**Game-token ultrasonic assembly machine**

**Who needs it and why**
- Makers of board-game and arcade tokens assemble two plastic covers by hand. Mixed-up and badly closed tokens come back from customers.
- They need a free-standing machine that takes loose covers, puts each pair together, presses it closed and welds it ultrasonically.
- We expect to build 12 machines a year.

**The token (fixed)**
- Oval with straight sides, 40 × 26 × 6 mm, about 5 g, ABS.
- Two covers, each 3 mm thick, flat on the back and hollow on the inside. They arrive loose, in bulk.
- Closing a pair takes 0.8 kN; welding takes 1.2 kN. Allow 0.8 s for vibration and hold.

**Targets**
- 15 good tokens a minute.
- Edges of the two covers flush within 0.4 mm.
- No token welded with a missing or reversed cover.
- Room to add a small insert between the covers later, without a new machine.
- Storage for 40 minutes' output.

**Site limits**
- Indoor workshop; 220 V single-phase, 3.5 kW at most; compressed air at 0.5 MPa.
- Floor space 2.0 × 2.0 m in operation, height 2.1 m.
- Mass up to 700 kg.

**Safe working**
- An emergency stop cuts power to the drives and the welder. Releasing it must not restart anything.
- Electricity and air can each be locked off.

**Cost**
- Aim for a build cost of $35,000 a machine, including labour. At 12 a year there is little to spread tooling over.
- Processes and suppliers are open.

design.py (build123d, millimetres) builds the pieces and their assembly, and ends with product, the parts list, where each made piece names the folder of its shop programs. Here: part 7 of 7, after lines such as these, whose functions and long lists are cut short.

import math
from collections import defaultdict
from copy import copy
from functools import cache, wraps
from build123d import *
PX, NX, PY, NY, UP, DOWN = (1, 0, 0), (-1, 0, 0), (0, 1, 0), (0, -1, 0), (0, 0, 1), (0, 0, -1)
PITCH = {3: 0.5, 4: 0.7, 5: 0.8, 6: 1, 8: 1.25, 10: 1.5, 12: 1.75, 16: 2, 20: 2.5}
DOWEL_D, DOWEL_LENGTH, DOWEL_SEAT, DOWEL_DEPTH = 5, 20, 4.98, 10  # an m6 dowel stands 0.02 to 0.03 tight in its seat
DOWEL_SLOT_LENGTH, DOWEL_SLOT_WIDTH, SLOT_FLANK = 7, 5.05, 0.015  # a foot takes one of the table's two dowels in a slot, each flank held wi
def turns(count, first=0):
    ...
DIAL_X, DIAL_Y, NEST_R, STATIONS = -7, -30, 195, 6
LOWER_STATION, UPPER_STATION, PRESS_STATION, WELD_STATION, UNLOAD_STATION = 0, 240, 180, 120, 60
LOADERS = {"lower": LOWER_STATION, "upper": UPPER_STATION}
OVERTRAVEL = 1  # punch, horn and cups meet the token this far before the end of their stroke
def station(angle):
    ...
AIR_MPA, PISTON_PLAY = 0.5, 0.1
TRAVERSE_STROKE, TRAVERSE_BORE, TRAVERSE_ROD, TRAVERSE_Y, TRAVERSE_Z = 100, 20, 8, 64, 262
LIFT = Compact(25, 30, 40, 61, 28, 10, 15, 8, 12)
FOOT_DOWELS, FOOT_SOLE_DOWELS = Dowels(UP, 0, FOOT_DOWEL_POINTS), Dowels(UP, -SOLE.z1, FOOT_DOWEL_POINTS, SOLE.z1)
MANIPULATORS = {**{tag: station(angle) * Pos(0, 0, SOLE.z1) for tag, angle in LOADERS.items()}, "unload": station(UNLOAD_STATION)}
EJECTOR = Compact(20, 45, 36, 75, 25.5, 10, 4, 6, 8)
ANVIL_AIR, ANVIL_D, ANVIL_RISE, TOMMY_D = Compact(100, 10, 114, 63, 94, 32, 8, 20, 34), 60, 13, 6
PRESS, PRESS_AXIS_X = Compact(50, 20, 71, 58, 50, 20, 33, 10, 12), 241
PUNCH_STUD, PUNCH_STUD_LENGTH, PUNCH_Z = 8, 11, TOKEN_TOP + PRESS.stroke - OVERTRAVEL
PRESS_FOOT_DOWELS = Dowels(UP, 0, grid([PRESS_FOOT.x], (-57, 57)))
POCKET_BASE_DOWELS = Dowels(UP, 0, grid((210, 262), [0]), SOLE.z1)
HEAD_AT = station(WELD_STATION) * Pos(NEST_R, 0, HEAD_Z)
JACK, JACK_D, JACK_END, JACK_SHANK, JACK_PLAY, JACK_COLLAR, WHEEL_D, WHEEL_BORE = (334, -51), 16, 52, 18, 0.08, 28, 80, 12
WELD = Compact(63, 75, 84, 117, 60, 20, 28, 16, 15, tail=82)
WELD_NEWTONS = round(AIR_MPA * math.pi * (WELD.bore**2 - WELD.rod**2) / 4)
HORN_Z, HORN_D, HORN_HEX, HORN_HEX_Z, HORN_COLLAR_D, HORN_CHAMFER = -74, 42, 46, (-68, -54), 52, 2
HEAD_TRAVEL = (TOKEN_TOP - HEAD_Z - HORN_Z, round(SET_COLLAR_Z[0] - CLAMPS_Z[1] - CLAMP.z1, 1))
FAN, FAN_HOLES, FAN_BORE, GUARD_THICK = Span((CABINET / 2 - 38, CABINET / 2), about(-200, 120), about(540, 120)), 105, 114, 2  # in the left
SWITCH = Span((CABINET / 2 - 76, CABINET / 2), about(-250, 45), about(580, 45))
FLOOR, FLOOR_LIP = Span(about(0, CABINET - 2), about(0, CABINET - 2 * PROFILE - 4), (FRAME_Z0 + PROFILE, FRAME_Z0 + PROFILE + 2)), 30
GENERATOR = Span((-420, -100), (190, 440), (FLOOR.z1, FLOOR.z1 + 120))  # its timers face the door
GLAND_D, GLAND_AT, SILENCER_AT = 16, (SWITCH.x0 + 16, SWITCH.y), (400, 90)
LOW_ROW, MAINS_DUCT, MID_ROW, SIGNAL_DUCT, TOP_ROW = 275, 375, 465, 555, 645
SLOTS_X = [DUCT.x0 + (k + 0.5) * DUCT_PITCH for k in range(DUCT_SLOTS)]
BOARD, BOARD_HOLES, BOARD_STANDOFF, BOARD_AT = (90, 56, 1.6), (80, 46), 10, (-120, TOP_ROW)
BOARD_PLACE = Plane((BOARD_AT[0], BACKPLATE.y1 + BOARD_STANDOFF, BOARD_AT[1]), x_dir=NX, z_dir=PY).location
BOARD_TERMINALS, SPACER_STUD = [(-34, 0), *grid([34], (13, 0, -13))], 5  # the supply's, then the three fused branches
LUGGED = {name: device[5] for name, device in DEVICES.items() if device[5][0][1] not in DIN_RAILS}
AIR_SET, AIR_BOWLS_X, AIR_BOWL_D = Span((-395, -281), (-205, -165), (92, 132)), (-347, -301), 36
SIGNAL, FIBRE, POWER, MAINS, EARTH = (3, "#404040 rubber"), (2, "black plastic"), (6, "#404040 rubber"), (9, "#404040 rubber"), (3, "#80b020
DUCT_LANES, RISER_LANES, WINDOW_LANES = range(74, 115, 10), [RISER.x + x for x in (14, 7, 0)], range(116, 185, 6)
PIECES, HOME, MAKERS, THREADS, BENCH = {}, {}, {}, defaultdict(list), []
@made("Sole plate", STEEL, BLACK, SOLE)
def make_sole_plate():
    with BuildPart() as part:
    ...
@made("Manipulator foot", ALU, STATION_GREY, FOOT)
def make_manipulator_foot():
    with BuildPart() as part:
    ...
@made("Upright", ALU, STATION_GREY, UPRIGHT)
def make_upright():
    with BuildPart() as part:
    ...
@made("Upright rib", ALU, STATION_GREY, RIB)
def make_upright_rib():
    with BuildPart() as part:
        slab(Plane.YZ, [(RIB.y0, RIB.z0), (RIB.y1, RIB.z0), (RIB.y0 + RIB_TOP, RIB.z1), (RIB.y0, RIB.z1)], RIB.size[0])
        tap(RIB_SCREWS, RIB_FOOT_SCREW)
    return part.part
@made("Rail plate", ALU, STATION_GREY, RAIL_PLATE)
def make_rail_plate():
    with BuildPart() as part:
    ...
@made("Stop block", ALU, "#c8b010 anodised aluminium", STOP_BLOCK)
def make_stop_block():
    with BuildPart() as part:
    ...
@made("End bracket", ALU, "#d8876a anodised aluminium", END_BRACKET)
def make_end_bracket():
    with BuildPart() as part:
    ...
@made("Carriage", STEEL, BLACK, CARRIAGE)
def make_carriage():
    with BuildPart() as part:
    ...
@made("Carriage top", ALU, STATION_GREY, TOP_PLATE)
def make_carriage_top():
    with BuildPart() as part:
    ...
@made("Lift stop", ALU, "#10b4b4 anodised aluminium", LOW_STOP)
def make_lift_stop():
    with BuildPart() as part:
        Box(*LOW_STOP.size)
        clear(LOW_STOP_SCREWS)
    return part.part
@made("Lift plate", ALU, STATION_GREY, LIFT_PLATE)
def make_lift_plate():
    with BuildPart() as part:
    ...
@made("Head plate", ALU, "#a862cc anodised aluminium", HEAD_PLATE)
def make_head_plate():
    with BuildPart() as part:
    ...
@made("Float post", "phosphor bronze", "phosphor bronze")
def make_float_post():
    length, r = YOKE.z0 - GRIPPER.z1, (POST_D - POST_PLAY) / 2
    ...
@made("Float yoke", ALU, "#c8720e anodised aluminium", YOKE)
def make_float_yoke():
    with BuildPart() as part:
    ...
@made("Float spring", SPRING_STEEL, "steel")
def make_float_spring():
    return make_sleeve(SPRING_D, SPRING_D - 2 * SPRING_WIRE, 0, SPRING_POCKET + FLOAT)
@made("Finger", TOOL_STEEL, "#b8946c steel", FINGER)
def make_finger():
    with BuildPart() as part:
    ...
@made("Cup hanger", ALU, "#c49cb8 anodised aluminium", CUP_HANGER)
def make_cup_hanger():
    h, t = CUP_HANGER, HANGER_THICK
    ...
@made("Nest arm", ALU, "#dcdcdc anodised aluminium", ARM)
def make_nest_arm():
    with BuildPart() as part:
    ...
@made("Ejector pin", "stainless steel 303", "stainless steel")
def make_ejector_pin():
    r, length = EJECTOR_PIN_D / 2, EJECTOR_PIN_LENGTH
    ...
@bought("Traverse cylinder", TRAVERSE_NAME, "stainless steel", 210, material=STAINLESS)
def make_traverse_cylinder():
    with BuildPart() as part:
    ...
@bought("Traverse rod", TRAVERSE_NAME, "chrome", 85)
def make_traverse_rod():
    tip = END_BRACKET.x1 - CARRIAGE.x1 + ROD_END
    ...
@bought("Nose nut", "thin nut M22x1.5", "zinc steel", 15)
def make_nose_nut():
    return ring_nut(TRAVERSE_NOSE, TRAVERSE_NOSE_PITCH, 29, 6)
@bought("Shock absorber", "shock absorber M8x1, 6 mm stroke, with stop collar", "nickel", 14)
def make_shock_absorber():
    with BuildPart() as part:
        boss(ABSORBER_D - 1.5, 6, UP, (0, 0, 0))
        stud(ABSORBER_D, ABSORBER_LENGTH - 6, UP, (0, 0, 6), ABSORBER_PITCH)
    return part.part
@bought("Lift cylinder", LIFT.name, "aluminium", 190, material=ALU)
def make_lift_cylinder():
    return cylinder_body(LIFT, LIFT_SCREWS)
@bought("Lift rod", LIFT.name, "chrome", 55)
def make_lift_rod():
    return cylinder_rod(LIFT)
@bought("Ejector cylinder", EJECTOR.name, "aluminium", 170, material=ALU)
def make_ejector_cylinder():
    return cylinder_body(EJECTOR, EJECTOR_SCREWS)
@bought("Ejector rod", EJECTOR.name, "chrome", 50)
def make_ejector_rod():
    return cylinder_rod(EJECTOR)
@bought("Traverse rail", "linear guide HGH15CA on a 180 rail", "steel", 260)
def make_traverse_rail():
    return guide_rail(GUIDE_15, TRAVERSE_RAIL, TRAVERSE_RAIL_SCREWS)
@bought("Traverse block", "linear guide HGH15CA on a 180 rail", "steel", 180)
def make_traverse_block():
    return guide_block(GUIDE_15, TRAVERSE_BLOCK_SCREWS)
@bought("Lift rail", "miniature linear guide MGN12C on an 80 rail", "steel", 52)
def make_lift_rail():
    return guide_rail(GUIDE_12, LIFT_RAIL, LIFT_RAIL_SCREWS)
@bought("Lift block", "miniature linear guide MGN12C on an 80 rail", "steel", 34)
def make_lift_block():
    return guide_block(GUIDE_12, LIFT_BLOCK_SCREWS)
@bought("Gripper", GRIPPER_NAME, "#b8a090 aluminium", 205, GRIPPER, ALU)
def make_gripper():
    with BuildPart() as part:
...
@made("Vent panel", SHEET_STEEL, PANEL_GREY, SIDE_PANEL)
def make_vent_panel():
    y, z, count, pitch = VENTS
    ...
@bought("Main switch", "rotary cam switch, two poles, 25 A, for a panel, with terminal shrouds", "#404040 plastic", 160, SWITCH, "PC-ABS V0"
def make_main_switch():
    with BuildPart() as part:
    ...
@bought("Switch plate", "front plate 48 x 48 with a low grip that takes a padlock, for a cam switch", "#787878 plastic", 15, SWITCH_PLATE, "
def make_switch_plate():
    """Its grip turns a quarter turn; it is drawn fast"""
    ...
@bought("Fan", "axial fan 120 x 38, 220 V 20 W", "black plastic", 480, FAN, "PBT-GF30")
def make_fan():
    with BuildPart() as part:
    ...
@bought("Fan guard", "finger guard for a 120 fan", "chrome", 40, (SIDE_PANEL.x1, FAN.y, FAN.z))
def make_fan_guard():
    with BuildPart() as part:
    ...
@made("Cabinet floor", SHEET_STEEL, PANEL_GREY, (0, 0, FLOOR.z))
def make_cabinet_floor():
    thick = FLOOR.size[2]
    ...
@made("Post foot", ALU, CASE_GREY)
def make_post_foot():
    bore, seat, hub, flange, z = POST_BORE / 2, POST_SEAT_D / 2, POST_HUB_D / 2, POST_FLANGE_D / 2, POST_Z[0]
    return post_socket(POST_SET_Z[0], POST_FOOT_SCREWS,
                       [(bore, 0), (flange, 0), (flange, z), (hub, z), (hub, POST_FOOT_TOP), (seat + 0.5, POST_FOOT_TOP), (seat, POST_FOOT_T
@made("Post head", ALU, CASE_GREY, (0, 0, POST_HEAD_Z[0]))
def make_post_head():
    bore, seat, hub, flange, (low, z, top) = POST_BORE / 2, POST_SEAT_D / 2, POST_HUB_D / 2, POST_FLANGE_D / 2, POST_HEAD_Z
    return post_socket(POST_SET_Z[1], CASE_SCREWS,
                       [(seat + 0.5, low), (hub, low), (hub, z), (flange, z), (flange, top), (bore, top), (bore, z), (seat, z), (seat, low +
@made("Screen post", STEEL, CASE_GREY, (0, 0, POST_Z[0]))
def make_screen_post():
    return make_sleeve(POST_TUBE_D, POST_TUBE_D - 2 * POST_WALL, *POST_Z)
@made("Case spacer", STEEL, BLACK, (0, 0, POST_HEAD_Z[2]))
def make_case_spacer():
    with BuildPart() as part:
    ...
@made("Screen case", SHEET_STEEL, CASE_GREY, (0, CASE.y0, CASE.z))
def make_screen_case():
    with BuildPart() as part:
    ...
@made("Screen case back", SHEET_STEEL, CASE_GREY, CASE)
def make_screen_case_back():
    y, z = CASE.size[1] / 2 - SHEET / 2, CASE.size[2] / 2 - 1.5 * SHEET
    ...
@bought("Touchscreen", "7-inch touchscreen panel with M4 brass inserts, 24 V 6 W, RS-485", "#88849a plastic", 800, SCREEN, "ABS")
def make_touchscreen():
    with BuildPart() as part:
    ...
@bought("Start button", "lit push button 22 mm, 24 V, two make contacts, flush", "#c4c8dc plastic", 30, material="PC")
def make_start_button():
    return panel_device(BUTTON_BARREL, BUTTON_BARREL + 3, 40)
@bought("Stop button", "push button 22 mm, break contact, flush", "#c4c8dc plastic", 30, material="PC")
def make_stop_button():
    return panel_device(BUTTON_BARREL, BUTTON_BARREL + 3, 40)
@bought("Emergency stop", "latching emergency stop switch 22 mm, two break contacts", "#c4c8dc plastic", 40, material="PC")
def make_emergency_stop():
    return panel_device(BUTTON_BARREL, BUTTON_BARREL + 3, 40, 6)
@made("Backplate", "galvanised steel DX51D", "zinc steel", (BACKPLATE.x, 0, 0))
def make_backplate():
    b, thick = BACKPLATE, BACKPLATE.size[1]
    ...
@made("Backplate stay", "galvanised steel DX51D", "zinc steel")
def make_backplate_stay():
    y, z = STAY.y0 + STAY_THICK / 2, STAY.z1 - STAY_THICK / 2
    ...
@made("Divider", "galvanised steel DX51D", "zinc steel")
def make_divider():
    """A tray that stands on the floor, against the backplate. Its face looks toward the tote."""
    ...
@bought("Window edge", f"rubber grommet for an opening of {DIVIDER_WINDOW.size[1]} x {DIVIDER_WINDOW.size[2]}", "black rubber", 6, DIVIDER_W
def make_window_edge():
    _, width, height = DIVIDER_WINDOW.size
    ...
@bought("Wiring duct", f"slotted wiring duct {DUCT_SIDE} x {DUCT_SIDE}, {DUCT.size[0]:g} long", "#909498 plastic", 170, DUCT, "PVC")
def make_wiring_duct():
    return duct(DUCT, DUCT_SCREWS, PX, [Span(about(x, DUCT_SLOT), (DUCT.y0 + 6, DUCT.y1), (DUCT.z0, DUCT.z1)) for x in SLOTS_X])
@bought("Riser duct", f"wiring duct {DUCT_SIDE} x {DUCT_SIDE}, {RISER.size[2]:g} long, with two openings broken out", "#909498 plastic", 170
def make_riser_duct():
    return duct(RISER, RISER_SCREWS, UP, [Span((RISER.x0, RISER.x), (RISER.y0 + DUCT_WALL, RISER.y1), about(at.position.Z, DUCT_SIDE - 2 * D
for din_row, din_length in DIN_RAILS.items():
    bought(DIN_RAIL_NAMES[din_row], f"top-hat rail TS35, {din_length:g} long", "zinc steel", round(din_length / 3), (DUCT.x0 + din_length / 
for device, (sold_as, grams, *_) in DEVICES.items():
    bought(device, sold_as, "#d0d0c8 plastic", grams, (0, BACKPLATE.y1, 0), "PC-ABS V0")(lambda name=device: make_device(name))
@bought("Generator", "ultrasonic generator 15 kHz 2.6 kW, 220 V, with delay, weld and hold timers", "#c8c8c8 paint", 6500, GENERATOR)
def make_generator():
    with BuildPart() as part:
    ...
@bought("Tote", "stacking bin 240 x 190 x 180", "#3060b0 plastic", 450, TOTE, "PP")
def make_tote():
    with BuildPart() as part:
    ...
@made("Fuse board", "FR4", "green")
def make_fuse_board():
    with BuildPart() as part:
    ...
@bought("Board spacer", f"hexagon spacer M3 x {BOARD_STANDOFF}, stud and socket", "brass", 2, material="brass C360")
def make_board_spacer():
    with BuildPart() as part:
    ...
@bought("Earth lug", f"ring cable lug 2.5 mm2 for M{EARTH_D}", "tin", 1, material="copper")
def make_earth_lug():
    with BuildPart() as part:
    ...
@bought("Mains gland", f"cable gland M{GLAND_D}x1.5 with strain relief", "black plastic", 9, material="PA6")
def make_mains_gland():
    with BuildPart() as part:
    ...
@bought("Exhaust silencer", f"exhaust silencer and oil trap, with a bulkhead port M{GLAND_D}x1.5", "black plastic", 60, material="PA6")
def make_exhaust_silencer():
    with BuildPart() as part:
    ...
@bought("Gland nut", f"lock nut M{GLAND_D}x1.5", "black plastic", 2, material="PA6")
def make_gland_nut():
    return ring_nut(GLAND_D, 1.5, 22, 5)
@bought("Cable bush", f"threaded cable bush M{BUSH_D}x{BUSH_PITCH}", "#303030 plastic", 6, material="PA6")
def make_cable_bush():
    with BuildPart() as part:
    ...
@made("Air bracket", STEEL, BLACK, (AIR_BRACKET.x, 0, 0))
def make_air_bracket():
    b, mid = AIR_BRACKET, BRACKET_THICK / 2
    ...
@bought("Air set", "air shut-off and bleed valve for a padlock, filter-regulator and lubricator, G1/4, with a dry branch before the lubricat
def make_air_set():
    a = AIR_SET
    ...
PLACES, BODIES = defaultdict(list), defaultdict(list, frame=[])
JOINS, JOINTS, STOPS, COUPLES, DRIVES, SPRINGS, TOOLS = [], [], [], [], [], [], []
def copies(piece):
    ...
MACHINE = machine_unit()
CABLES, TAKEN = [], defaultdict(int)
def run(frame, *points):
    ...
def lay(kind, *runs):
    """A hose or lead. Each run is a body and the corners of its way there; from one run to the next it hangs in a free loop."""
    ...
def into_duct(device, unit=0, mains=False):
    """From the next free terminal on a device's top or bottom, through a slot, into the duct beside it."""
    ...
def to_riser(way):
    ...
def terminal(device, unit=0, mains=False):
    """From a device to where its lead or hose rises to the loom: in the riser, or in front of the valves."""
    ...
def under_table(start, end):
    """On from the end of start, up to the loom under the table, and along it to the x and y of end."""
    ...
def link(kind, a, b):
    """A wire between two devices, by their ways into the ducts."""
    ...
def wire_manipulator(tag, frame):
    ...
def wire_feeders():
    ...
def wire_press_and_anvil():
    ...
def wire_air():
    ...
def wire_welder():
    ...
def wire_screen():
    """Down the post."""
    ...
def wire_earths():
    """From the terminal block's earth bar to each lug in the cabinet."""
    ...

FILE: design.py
def wire_cabinet():
    mains, feeders = lambda device, unit=0: into_duct(device, unit, True), [("Feeder controller", k) for k in range(len(LUGGED["Feeder controller"]))]
    lay(MAINS, ("frame", [Vector(*GLAND_AT, FLOOR.z0 - 22), Vector(*GLAND_AT, SWITCH.z0)]))
    switch, supply = Vector(*GLAND_AT, SWITCH.z1), mains("Breaker")
    lay(MAINS, ("frame", [*under_table([*supply, Vector(RISER_LANES[0], supply[-1].Y, MAINS_DUCT)], switch), switch]))
    for kind, a, b in ((MAINS, "Breaker", "Terminal block"), (MAINS, "Terminal block", "Contactor"), (POWER, "Terminal block", "Branch breaker"), (POWER, "Branch breaker", "Power supply")):
        link(kind, mains(a), mains(b))
    chain = [("Contactor", 0), ("Leakage breaker", 0), ("Speed controller", 0), *feeders]
    for a, b in zip(chain, chain[1:]):
        link(POWER, mains(*a), mains(*b))
    for a, b in (("Safety relay", ("Contactor", 0)), ("Safety relay", ("PLC", 0)), *(("PLC", end) for end in chain[2:])):
        link(SIGNAL, into_duct(a), into_duct(*b))
    board = []
    for (x, y), lane in zip(BOARD_TERMINALS, (DUCT_LANES[2], *DUCT_LANES[:1:-1])):
        (start,) = run(BOARD_PLACE, (x, y, BOARD[2]))
        slot = min(SLOTS_X, key=lambda s: abs(s - start.X))
        board.append([start, Vector(slot, lane, start.Z), Vector(slot, lane, SIGNAL_DUCT)])
    for way, device in zip(board, ("Power supply", "PLC", "Safety relay")):
        link(SIGNAL, way, into_duct(device))
    for kind, start in ((SIGNAL, to_riser(board[-1])), (POWER, terminal("PLC")), (SIGNAL, terminal("Safety relay"))):
        valves = terminal("Valve manifold")[::-1]
        lay(kind, ("frame", under_table(start, valves[0]) + valves))
    fan = run(turns(2)[1], *((x, FAN.y1 - 14, FAN.z1 - 5) for x in (FAN.x0 - 30, FAN.x0)))
    loads = [(POWER, "Speed controller", run(station(0), (MOTOR_BOX.x + x, MOTOR_BOX.y + 5, MOTOR_BOX.z1))) for x in (-12, 12)]  # windings, brake
    loads += [(kind, device, [Vector(GENERATOR.x + x, GENERATOR.y, GENERATOR.z1)]) for kind, device, x in ((MAINS, "Contactor", -60), (SIGNAL, "PLC", -30))]
    for kind, device, end in [*loads, ((5, POWER[1]), "Branch breaker", fan)]:
        lay(kind, ("frame", under_table(terminal(device, mains=device != "PLC"), end[0]) + end))


for tag, frame in MANIPULATORS.items():
    wire_manipulator(tag, frame)
for wire in (wire_feeders, wire_press_and_anvil, wire_air, wire_welder, wire_screen, wire_earths, wire_cabinet):
    wire()

AIR_MOUTHS = [list(p) for p in run(station(0), (AIR_SET.x0 + 2, AIR_SET.y, AIR_SET.z), (AIR_SET.x1 - 2, AIR_SET.y, AIR_SET.z))]
HORN_TIP, PUNCH_TIP = (list(p) for p in run(HEAD_AT, (0, 0, HORN_Z)) + run(station(PRESS_STATION), (NEST_R, 0, PUNCH_Z)))
JACK_DOWN = (HEAD_TRAVEL[0] + WELD.stroke - OVERTRAVEL) * 360 / PITCH[JACK_D]


def loaders(joints, value):
    return {f"{tag} {joint}": value for tag in LOADERS for joint in joints}


def strokes(on):
    """Lifts, press, anvil and weld slide, all at their work or all home."""
    return {**loaders(["lift"], on * LIFT.stroke), "press": on * (PRESS.stroke - OVERTRAVEL), "anvil": on * ANVIL_AIR.stroke, "weld slide": on * (WELD.stroke - OVERTRAVEL)}

def slot_flanks(piece, p):
    """The tolerance on both flanks of a foot's dowel slot."""
    slot, hole = (face * Pos(0, 0, p.through + DOWEL_DEPTH / 2) for face in p.faces)
    across = (hole.position - slot.position).normalized().cross(Plane(slot).z_dir) * DOWEL_SLOT_WIDTH / 2
    return {"features": [{"at": [round(v, 3) for v in slot.position + across * side - HOME[piece]], "place": SLOT_FLANK} for side in (1, -1)]}


SLOTTED_FEET = {"Manipulator foot": FOOT_DOWELS, "Press foot": PRESS_FOOT_DOWELS, "Pocket base": POCKET_BASE_DOWELS}


if __name__ == "__main__":
    assembly = Compound(children=[
        *copies("Sole plate"),  # Sole plate
        *copies("Manipulator foot"),  # Manipulator foot
        *copies("Upright"),  # Upright
        *copies("Upright rib"),  # Upright rib
        *copies("Rail plate"),  # Rail plate
        *copies("Stop block"),  # Stop block
        *copies("End bracket"),  # End bracket
        *copies("Carriage"),  # Carriage
        *copies("Carriage top"),  # Carriage top
        *copies("Lift stop"),  # Lift stop
        *copies("Lift plate"),  # Lift plate
        *copies("Head plate"),  # Head plate
        *copies("Float post"),  # Float post
        *copies("Float yoke"),  # Float yoke
        *copies("Float spring"),  # Float spring
        *copies("Finger"),  # Finger
        *copies("Cup hanger"),  # Cup hanger
        *copies("Nest arm"),  # Nest arm
        *copies("Ejector pin"),  # Ejector pin
        *copies("Traverse cylinder"),  # Traverse cylinder
        *copies("Traverse rod"),  # Traverse rod
        *copies("Nose nut"),  # Nose nut
        *copies("Shock absorber"),  # Shock absorber
        *copies("Lift cylinder"),  # Lift cylinder
        *copies("Lift rod"),  # Lift rod
        *copies("Ejector cylinder"),  # Ejector cylinder
        *copies("Ejector rod"),  # Ejector rod
        *copies("Traverse rail"),  # Traverse rail
        *copies("Traverse block"),  # Traverse block
        *copies("Lift rail"),  # Lift rail
        *copies("Lift block"),  # Lift block
        *copies("Gripper"),  # Gripper
        *copies("Gripper jaw"),  # Gripper jaw
        *copies("Suction cup"),  # Suction cup
        *copies("Nest sensor"),  # Nest sensor
        *copies("Dial"),  # Dial
        *copies("Diamond pin"),  # Diamond pin
        *copies("Nest"),  # Nest
        *copies("Lower cover"),  # Lower cover
        *copies("Upper cover"),  # Upper cover
        *copies("Token"),  # Token
        *copies("Indexer housing"),  # Indexer housing
        *copies("Indexer turret"),  # Indexer turret
        *copies("Indexer camshaft"),  # Indexer camshaft
        *copies("Turret bearing"),  # Turret bearing
        *copies("Camshaft bearing"),  # Camshaft bearing
        *copies("Turret seal"),  # Turret seal
        *copies("Camshaft seal"),  # Camshaft seal
        *copies("Indexer plate"),  # Indexer plate
        *copies("Gear motor"),  # Gear motor
        *copies("Gear motor shaft"),  # Gear motor shaft
        *copies("Motor plate"),  # Motor plate
        *copies("Nip guard"),  # Nip guard
        *copies("Guard spacer"),  # Guard spacer
        *copies("Camshaft pulley"),  # Camshaft pulley
        *copies("Motor pulley"),  # Motor pulley
        *copies("Key 5"),  # Key 5
        *copies("Key 6"),  # Key 6
        *copies("Belt"),  # Belt
        *copies("Dwell flag"),  # Dwell flag
        *copies("Dwell bracket"),  # Dwell bracket
        *copies("Dwell switch"),  # Dwell switch
        *copies("Anvil cylinder"),  # Anvil cylinder
        *copies("Anvil rod"),  # Anvil rod
        *copies("Anvil"),  # Anvil
        *copies("Anvil guard"),  # Anvil guard
        *copies("Back post"),  # Back post
        *copies("Chute"),  # Chute
        *copies("Chute collar"),  # Chute collar
        *copies("Press foot"),  # Press foot
        *copies("Press upright"),  # Press upright
        *copies("Press rib"),  # Press rib
        *copies("Press gusset"),  # Press gusset
        *copies("Press top"),  # Press top
        *copies("Press slide"),  # Press slide
        *copies("Rod block"),  # Rod block
        *copies("Punch plate"),  # Punch plate
        *copies("Slide rib"),  # Slide rib
        *copies("Punch"),  # Punch
        *copies("Press cylinder"),  # Press cylinder
        *copies("Press rod"),  # Press rod
        *copies("Press rail"),  # Press rail
        *copies("Press block"),  # Press block
        *copies("Pocket base"),  # Pocket base
        *copies("Pocket post"),  # Pocket post
        *copies("End pocket"),  # End pocket
        *copies("Amplifier bracket"),  # Amplifier bracket
        *copies("Fibre amplifier"),  # Fibre amplifier
        *copies("Fibre head"),  # Fibre head
        *copies("Face head"),  # Face head
        *copies("Track"),  # Track
        *copies("Track strip"),  # Track strip
        *copies("Track plate"),  # Track plate
        *copies("Feeder base"),  # Feeder base
        *copies("Feeder deck"),  # Feeder deck
        *copies("Feeder weight"),  # Feeder weight
        *copies("Feeder block"),  # Feeder block
        *copies("Feeder bar"),  # Feeder bar
        *copies("Feeder leaf"),  # Feeder leaf
        *copies("Feeder cover"),  # Feeder cover
        *copies("Feeder shim"),  # Feeder shim
        *copies("Bowl shim"),  # Bowl shim
        *copies("Grommet"),  # Grommet
        *copies("Fibre grommet"),  # Fibre grommet
        *copies("Lead clip"),  # Lead clip
        *copies("Feeder magnet"),  # Feeder magnet
        *copies("Bowl magnet"),  # Bowl magnet
        *copies("Rubber foot"),  # Rubber foot
        *copies("Bowl base"),  # Bowl base
        *copies("Leaf block"),  # Leaf block
        *copies("Bowl leaf"),  # Bowl leaf
        *copies("Leaf pad"),  # Leaf pad
        *copies("Drive plate"),  # Drive plate
        *copies("Armature"),  # Armature
        *copies("Drive cover"),  # Drive cover
        *copies("Bowl floor"),  # Bowl floor
        *copies("Bowl wall"),  # Bowl wall
        *copies("Bowl cone"),  # Bowl cone
        *copies("Bowl hub"),  # Bowl hub
        *copies("Bowl spiral"),  # Bowl spiral
        *copies("Wiper"),  # Wiper
        *copies("Selector"),  # Selector
        *copies("Air jet"),  # Air jet
        *copies("Level outlet"),  # Level outlet
        *copies("Outlet strip"),  # Outlet strip
        *copies("Bowl socket"),  # Bowl socket
        *copies("Bowl plug"),  # Bowl plug
        *copies("Welder sole"),  # Welder sole
        *copies("Welder foot"),  # Welder foot
        *copies("Column socket"),  # Column socket
        *copies("Column"),  # Column
        *copies("Column cap"),  # Column cap
        *copies("Jack screw"),  # Jack screw
        *copies("Set collar"),  # Set collar
        *copies("Handwheel"),  # Handwheel
        *copies("Column clamp"),  # Column clamp
        *copies("Head wall"),  # Head wall
        *copies("Cylinder shelf"),  # Cylinder shelf
        *copies("Left side plate"),  # Left side plate
        *copies("Right side plate"),  # Right side plate
        *copies("Side cover"),  # Side cover
        *copies("Scale"),  # Scale
        *copies("Tie rod"),  # Tie rod
        *copies("Rear plate"),  # Rear plate
        *copies("Head top"),  # Head top
        *copies("Front cover"),  # Front cover
        *copies("Gauge"),  # Gauge
        *copies("Regulator"),  # Regulator
        *copies("Lamp"),  # Lamp
        *copies("Adjuster"),  # Adjuster
        *copies("Adjuster sleeve"),  # Adjuster sleeve
        *copies("Converter housing"),  # Converter housing
        *copies("Housing cap"),  # Housing cap
        *copies("Housing flange"),  # Housing flange
        *copies("Clamp ring"),  # Clamp ring
        *copies("Horn"),  # Horn
        *copies("Converter"),  # Converter
        *copies("Converter plug"),  # Converter plug
        *copies("Depth block"),  # Depth block
        *copies("Weld cylinder"),  # Weld cylinder
        *copies("Weld rod"),  # Weld rod
        *copies("Weld rail"),  # Weld rail
        *copies("Weld block"),  # Weld block
        *copies("Rail clamp"),  # Rail clamp
        *copies("Cabinet post"),  # Cabinet post
        *copies("Stand post"),  # Stand post
        *copies("Side rail"),  # Side rail
        *copies("Door rail"),  # Door rail
        *copies("Mullion"),  # Mullion
        *copies("Stand rail"),  # Stand rail
        *copies("T-nut M8"),  # T-nut M8
        *copies("T-nut M5"),  # T-nut M5
        *copies("Cabinet corner plate"),  # Cabinet corner plate
        *copies("Stand corner plate"),  # Stand corner plate
        *copies("Foot pad"),  # Foot pad
        *copies("Foot stem"),  # Foot stem
        *copies("Stand top"),  # Stand top
        *copies("Table"),  # Table
        *copies("Door"),  # Door
        *copies("Locked door"),  # Locked door
        *copies("Lock body"),  # Lock body
        *copies("Lock plug"),  # Lock plug
        *copies("Lock cam"),  # Lock cam
        *copies("Door pull"),  # Door pull
        *copies("Door catch"),  # Door catch
        *copies("Fan panel"),  # Fan panel
        *copies("Vent panel"),  # Vent panel
        *copies("Main switch"),  # Main switch
        *copies("Switch plate"),  # Switch plate
        *copies("Fan"),  # Fan
        *copies("Fan guard"),  # Fan guard
        *copies("Cabinet floor"),  # Cabinet floor
        *copies("Post foot"),  # Post foot
        *copies("Post head"),  # Post head
        *copies("Screen post"),  # Screen post
        *copies("Case spacer"),  # Case spacer
        *copies("Screen case"),  # Screen case
        *copies("Screen case back"),  # Screen case back
        *copies("Touchscreen"),  # Touchscreen
        *copies("Start button"),  # Start button
        *copies("Stop button"),  # Stop button
        *copies("Emergency stop"),  # Emergency stop
        *copies("Backplate"),  # Backplate
        *copies("Backplate stay"),  # Backplate stay
        *copies("Divider"),  # Divider
        *copies("Window edge"),  # Window edge
        *copies("Wiring duct"),  # Wiring duct
        *copies("Riser duct"),  # Riser duct
        *copies("DIN rail 380"),  # DIN rail 380
        *copies("DIN rail 290"),  # DIN rail 290
        *copies("Valve manifold"),  # Valve manifold
        *copies("PLC"),  # PLC
        *copies("Safety relay"),  # Safety relay
        *copies("Power supply"),  # Power supply
        *copies("Contactor"),  # Contactor
        *copies("Branch breaker"),  # Branch breaker
        *copies("Terminal block"),  # Terminal block
        *copies("Leakage breaker"),  # Leakage breaker
        *copies("Breaker"),  # Breaker
        *copies("Speed controller"),  # Speed controller
        *copies("Feeder controller"),  # Feeder controller
        *copies("Generator"),  # Generator
        *copies("Tote"),  # Tote
        *copies("Fuse board"),  # Fuse board
        *copies("Board spacer"),  # Board spacer
        *copies("Earth lug"),  # Earth lug
        *copies("Mains gland"),  # Mains gland
        *copies("Exhaust silencer"),  # Exhaust silencer
        *copies("Gland nut"),  # Gland nut
        *copies("Cable bush"),  # Cable bush
        *copies("Air bracket"),  # Air bracket
        *copies("Air set"),  # Air set
        *copies("Button screw M8x20"),  # Button screw M8x20
        *copies("Button screw M4x6"),  # Button screw M4x6
        *copies("Button screw M4x8"),  # Button screw M4x8
        *copies("Cap screw M3x6"),  # Cap screw M3x6
        *copies("Clinch stud M4x8"),  # Clinch stud M4x8
        *copies("Nut M4"),  # Nut M4
        *copies("Button screw M6x10"),  # Button screw M6x10
        *copies("Button screw M5x10"),  # Button screw M5x10
        *copies("Cap screw M5x12"),  # Cap screw M5x12
        *copies("Button screw M4x10"),  # Button screw M4x10
        *copies("Clinch nut M5"),  # Clinch nut M5
        *copies("Nylon washer M5"),  # Nylon washer M5
        *copies("Panel nut M19"),  # Panel nut M19
        *copies("Countersunk screw M8x25"),  # Countersunk screw M8x25
        *copies("Button screw M4x12"),  # Button screw M4x12
        *copies("Button screw M4x16"),  # Button screw M4x16
        *copies("Long dowel"),  # Long dowel
        *copies("Dowel"),  # Dowel
        *copies("Washer M6"),  # Washer M6
        *copies("Hexagon bolt M6x25"),  # Hexagon bolt M6x25
        *copies("Set screw M5x12"),  # Set screw M5x12
        *copies("Cap screw M5x35"),  # Cap screw M5x35
        *copies("Countersunk screw M6x30"),  # Countersunk screw M6x30
        *copies("Set screw M5x10"),  # Set screw M5x10
        *copies("Set screw M5x8"),  # Set screw M5x8
        *copies("Countersunk screw M4x20"),  # Countersunk screw M4x20
        *copies("Thin nut M12x1"),  # Thin nut M12x1
        *copies("Thin nut M20"),  # Thin nut M20
        *copies("Cap screw M10x65"),  # Cap screw M10x65
        *copies("Thin nut M12"),  # Thin nut M12
        *copies("Cap screw M5x20"),  # Cap screw M5x20
        *copies("Cap screw M4x12"),  # Cap screw M4x12
        *copies("Cap screw M3x35"),  # Cap screw M3x35
        *copies("Cap screw M6x30"),  # Cap screw M6x30
        *copies("Cap screw M5x16"),  # Cap screw M5x16
        *copies("Cap screw M6x20"),  # Cap screw M6x20
        *copies("Cap screw M5x25"),  # Cap screw M5x25
        *copies("Cap screw M4x80"),  # Cap screw M4x80
        *copies("Cap screw M5x30"),  # Cap screw M5x30
        *copies("Washer M8"),  # Washer M8
        *copies("Cap screw M8x20"),  # Cap screw M8x20
        *copies("Cap screw M3x10"),  # Cap screw M3x10
        *copies("Cap screw M4x16"),  # Cap screw M4x16
        *copies("Set screw M8x25"),  # Set screw M8x25
        *copies("Thin nut M8"),  # Thin nut M8
        *copies("Cap screw M4x65"),  # Cap screw M4x65
        *copies("Thin nut M8x1"),  # Thin nut M8x1
        *copies("Cap screw M6x16"),  # Cap screw M6x16
        *copies("Cap screw M4x20"),  # Cap screw M4x20
        *copies("Cap screw M3x14"),  # Cap screw M3x14
        *copies("Cap screw M6x60"),  # Cap screw M6x60
        *copies("Cap screw M8x25"),  # Cap screw M8x25
        *copies("Countersunk screw M10x35"),  # Countersunk screw M10x35
        *copies("Countersunk screw M12x50"),  # Countersunk screw M12x50
        *copies("Cap screw M6x25"),  # Cap screw M6x25
        *copies("O-ring"),  # O-ring
        *copies("Set screw M6x12"),  # Set screw M6x12
        *copies("Cap screw M6x45"),  # Cap screw M6x45
        *copies("Set screw M8x50"),  # Set screw M8x50
        *copies("Cap screw M8x120"),  # Cap screw M8x120
        *copies("Countersunk screw M6x20"),  # Countersunk screw M6x20
        *copies("Countersunk screw M5x20"),  # Countersunk screw M5x20
        *copies("Button screw M5x12"),  # Button screw M5x12
        *copies("Countersunk screw M4x16"),  # Countersunk screw M4x16
        *copies("Thin nut M24x1.5"),  # Thin nut M24x1.5
        *copies("Panel nut M34"),  # Panel nut M34
        *copies("Panel nut M30"),  # Panel nut M30
        *copies("Panel nut M16"),  # Panel nut M16
        *copies("Cap screw M10x55"),  # Cap screw M10x55
        *copies("Set screw M6x6"),  # Set screw M6x6
        *copies("Cap screw M10x35"),  # Cap screw M10x35
        *copies("Panel nut M22"),  # Panel nut M22
        *copies("Clinch nut M4"),  # Clinch nut M4
        *copies("Feeder stud"),  # Feeder stud
        *copies("Thin nut M10"),  # Thin nut M10
        *copies("Countersunk screw M8x40"),  # Countersunk screw M8x40
        *copies("Countersunk screw M4x12"),  # Countersunk screw M4x12
        *copies("Countersunk screw M8x16"),  # Countersunk screw M8x16
        *copies("Bowl gland"),  # Bowl gland
        *copies("Countersunk screw M6x25"),  # Countersunk screw M6x25
        *copies("Cap screw M12x40"),  # Cap screw M12x40
        *copies("Cap screw M8x16"),  # Cap screw M8x16
    ])

    product = {
        "name": "Six-station ultrasonic welding and assembly machine for game tokens",
        "yearly": 12,
        "pieces": {name: {**words, **({"threads": THREADS[name]} if THREADS[name] else {})} for name, words in PIECES.items() if PLACES[name]},
        "bodies": BODIES,
        "joins": JOINS,
        "joints": JOINTS,
        "stops": STOPS,
        "couples": COUPLES,
        "springs": SPRINGS,
        "drives": DRIVES,
        "tools": TOOLS,
        "tolerances": {piece: slot_flanks(piece, p) for piece, p in SLOTTED_FEET.items()},
        # Supply rails
        #   220 V 50 Hz, 16 A while it welds: mains gland, main switch with its padlock, 20 A breaker, terminal block with its earth bar; three-core 2.5 mm2.
        #     Always live, behind a 6 A breaker: power supply 0.7 A, fan 0.1 A.
        #     Behind the contactor: generator 12 A; and behind a 6 A, 30 mA leakage breaker, speed controller 1.3 A and four feeder controllers 1.6 A.
        #     Earth: a wire from the bar to a lug on backplate, divider, floor, table, each side panel, each door, the welder's head and its slide; to each feeder by its magnet's lead.
        #   24 V 5 A: power supply, then the fuse board: 2 A for PLC, touchscreen and sensors, 2 A for the valves, 1 A for safety relay and contactor coil.
        #   Air 0.5 MPa: the air set's shut-off valve vents all of it. Oiled: 8 mm hose, dump valve, manifold; the exhaust leaves by a silencer under the floor.
        #     Dry, by two 6 mm hoses: the manifold's inlet for the vacuum ejector and the jets; and head regulator, then the weld valve's own inlet.
        # Drives and inputs
        #   Gear motor and its brake: speed controller, one 6 mm lead each. Dwell switch: PLC input, 3 mm lead.
        #   Three traverses, three lifts, two grippers, ejector: a 5/2 valve each, two 4 mm hoses; their reed switches: two PLC inputs, one 3 mm lead.
        #   Press, anvil, weld slide: the same with 6 mm hoses. Gauge: 4 mm hose from the weld valve's inlet. Lamp: PLC output, 3 mm lead.
        #   Rail clamp: held open by a 4 mm hose from the regulator's inlet, so that it grips when the air is shut off or fails.
        #   Suction cups: vacuum ejector, a 4 mm hose each. Converter: generator, 5 mm coaxial lead and plug; the PLC starts the generator by a 3 mm lead.
        #   Bowl and feeder magnets: a feeder controller each, run by a PLC output; a bowl stops while its track is full. Jets: a valve each, 4 mm hose, fired by the face head.
        #     The left bowl's plug, hose and fibre are pulled before its stand is drawn away.
        #   Nest sensors and fibre amplifiers: PLC inputs, 3 mm leads. A nest that lacks a cover stops the cycle at the press. Fan: 6 A breaker, 5 mm lead.
        #   Touchscreen, start and stop buttons: PLC, inside the post. The PLC counts the tokens, and stops for the tote at 750.
        #   Emergency stop: both channels of the safety relay, which drops contactor and valves, and tells the PLC, which clears its outputs.
        #     The stations' air is dumped; the weld valve springs back, and the horn rises. Unlatching it starts nothing:
        #     the start button's second contact resets the relay, and a further press starts the cycle.
        "cables": CABLES,
        "order": MACHINE.steps,
        "show": [
            {"move": {"jack": JACK_DOWN, **loaders(["traverse"], TRAVERSE_STROKE), **loaders(["jaw 1", "jaw 2"], 4)}, "seconds": 1},
            {"move": {**strokes(1), "unload lift": LIFT.stroke - OVERTRAVEL}, "seconds": 0.7},
            {"move": loaders(["jaw 1", "jaw 2"], 0), "seconds": 0.3},
            {"move": {**strokes(0), "unload lift": 0, "ejector": EJECTOR.stroke}, "seconds": 0.6},
            {"move": {"ejector": 0}, "seconds": 0.3},
            {"move": {"dial": 360 / STATIONS, **loaders(["traverse"], 0), "unload traverse": TRAVERSE_STROKE}, "seconds": 1},
            {"move": strokes(1), "seconds": 0.7},
            {"move": {**loaders(["jaw 1", "jaw 2"], 4), "unload traverse": 0}, "seconds": 0.5},
            {"move": strokes(0), "seconds": 0.6},
            {"move": {"dial": 2 * 360 / STATIONS, **loaders(["traverse"], TRAVERSE_STROKE)}, "seconds": 0.8},
        ],
        "spec": {
            "grams": 550000, "size": [1700, 1740, 1820], "volts": 220, "watts": 3500,
            "flows": [{"of": "air", "bar": 10 * AIR_MPA, "in": AIR_MOUTHS[0], "out": AIR_MOUTHS[1], "bore": 6}],
            "loads": [{"on": "Horn-1", "newtons": WELD_NEWTONS, "way": list(UP), "at": HORN_TIP}, {"on": "Punch-1", "newtons": PRESS.newtons, "way": list(UP), "at": PUNCH_TIP}],
        },
    }
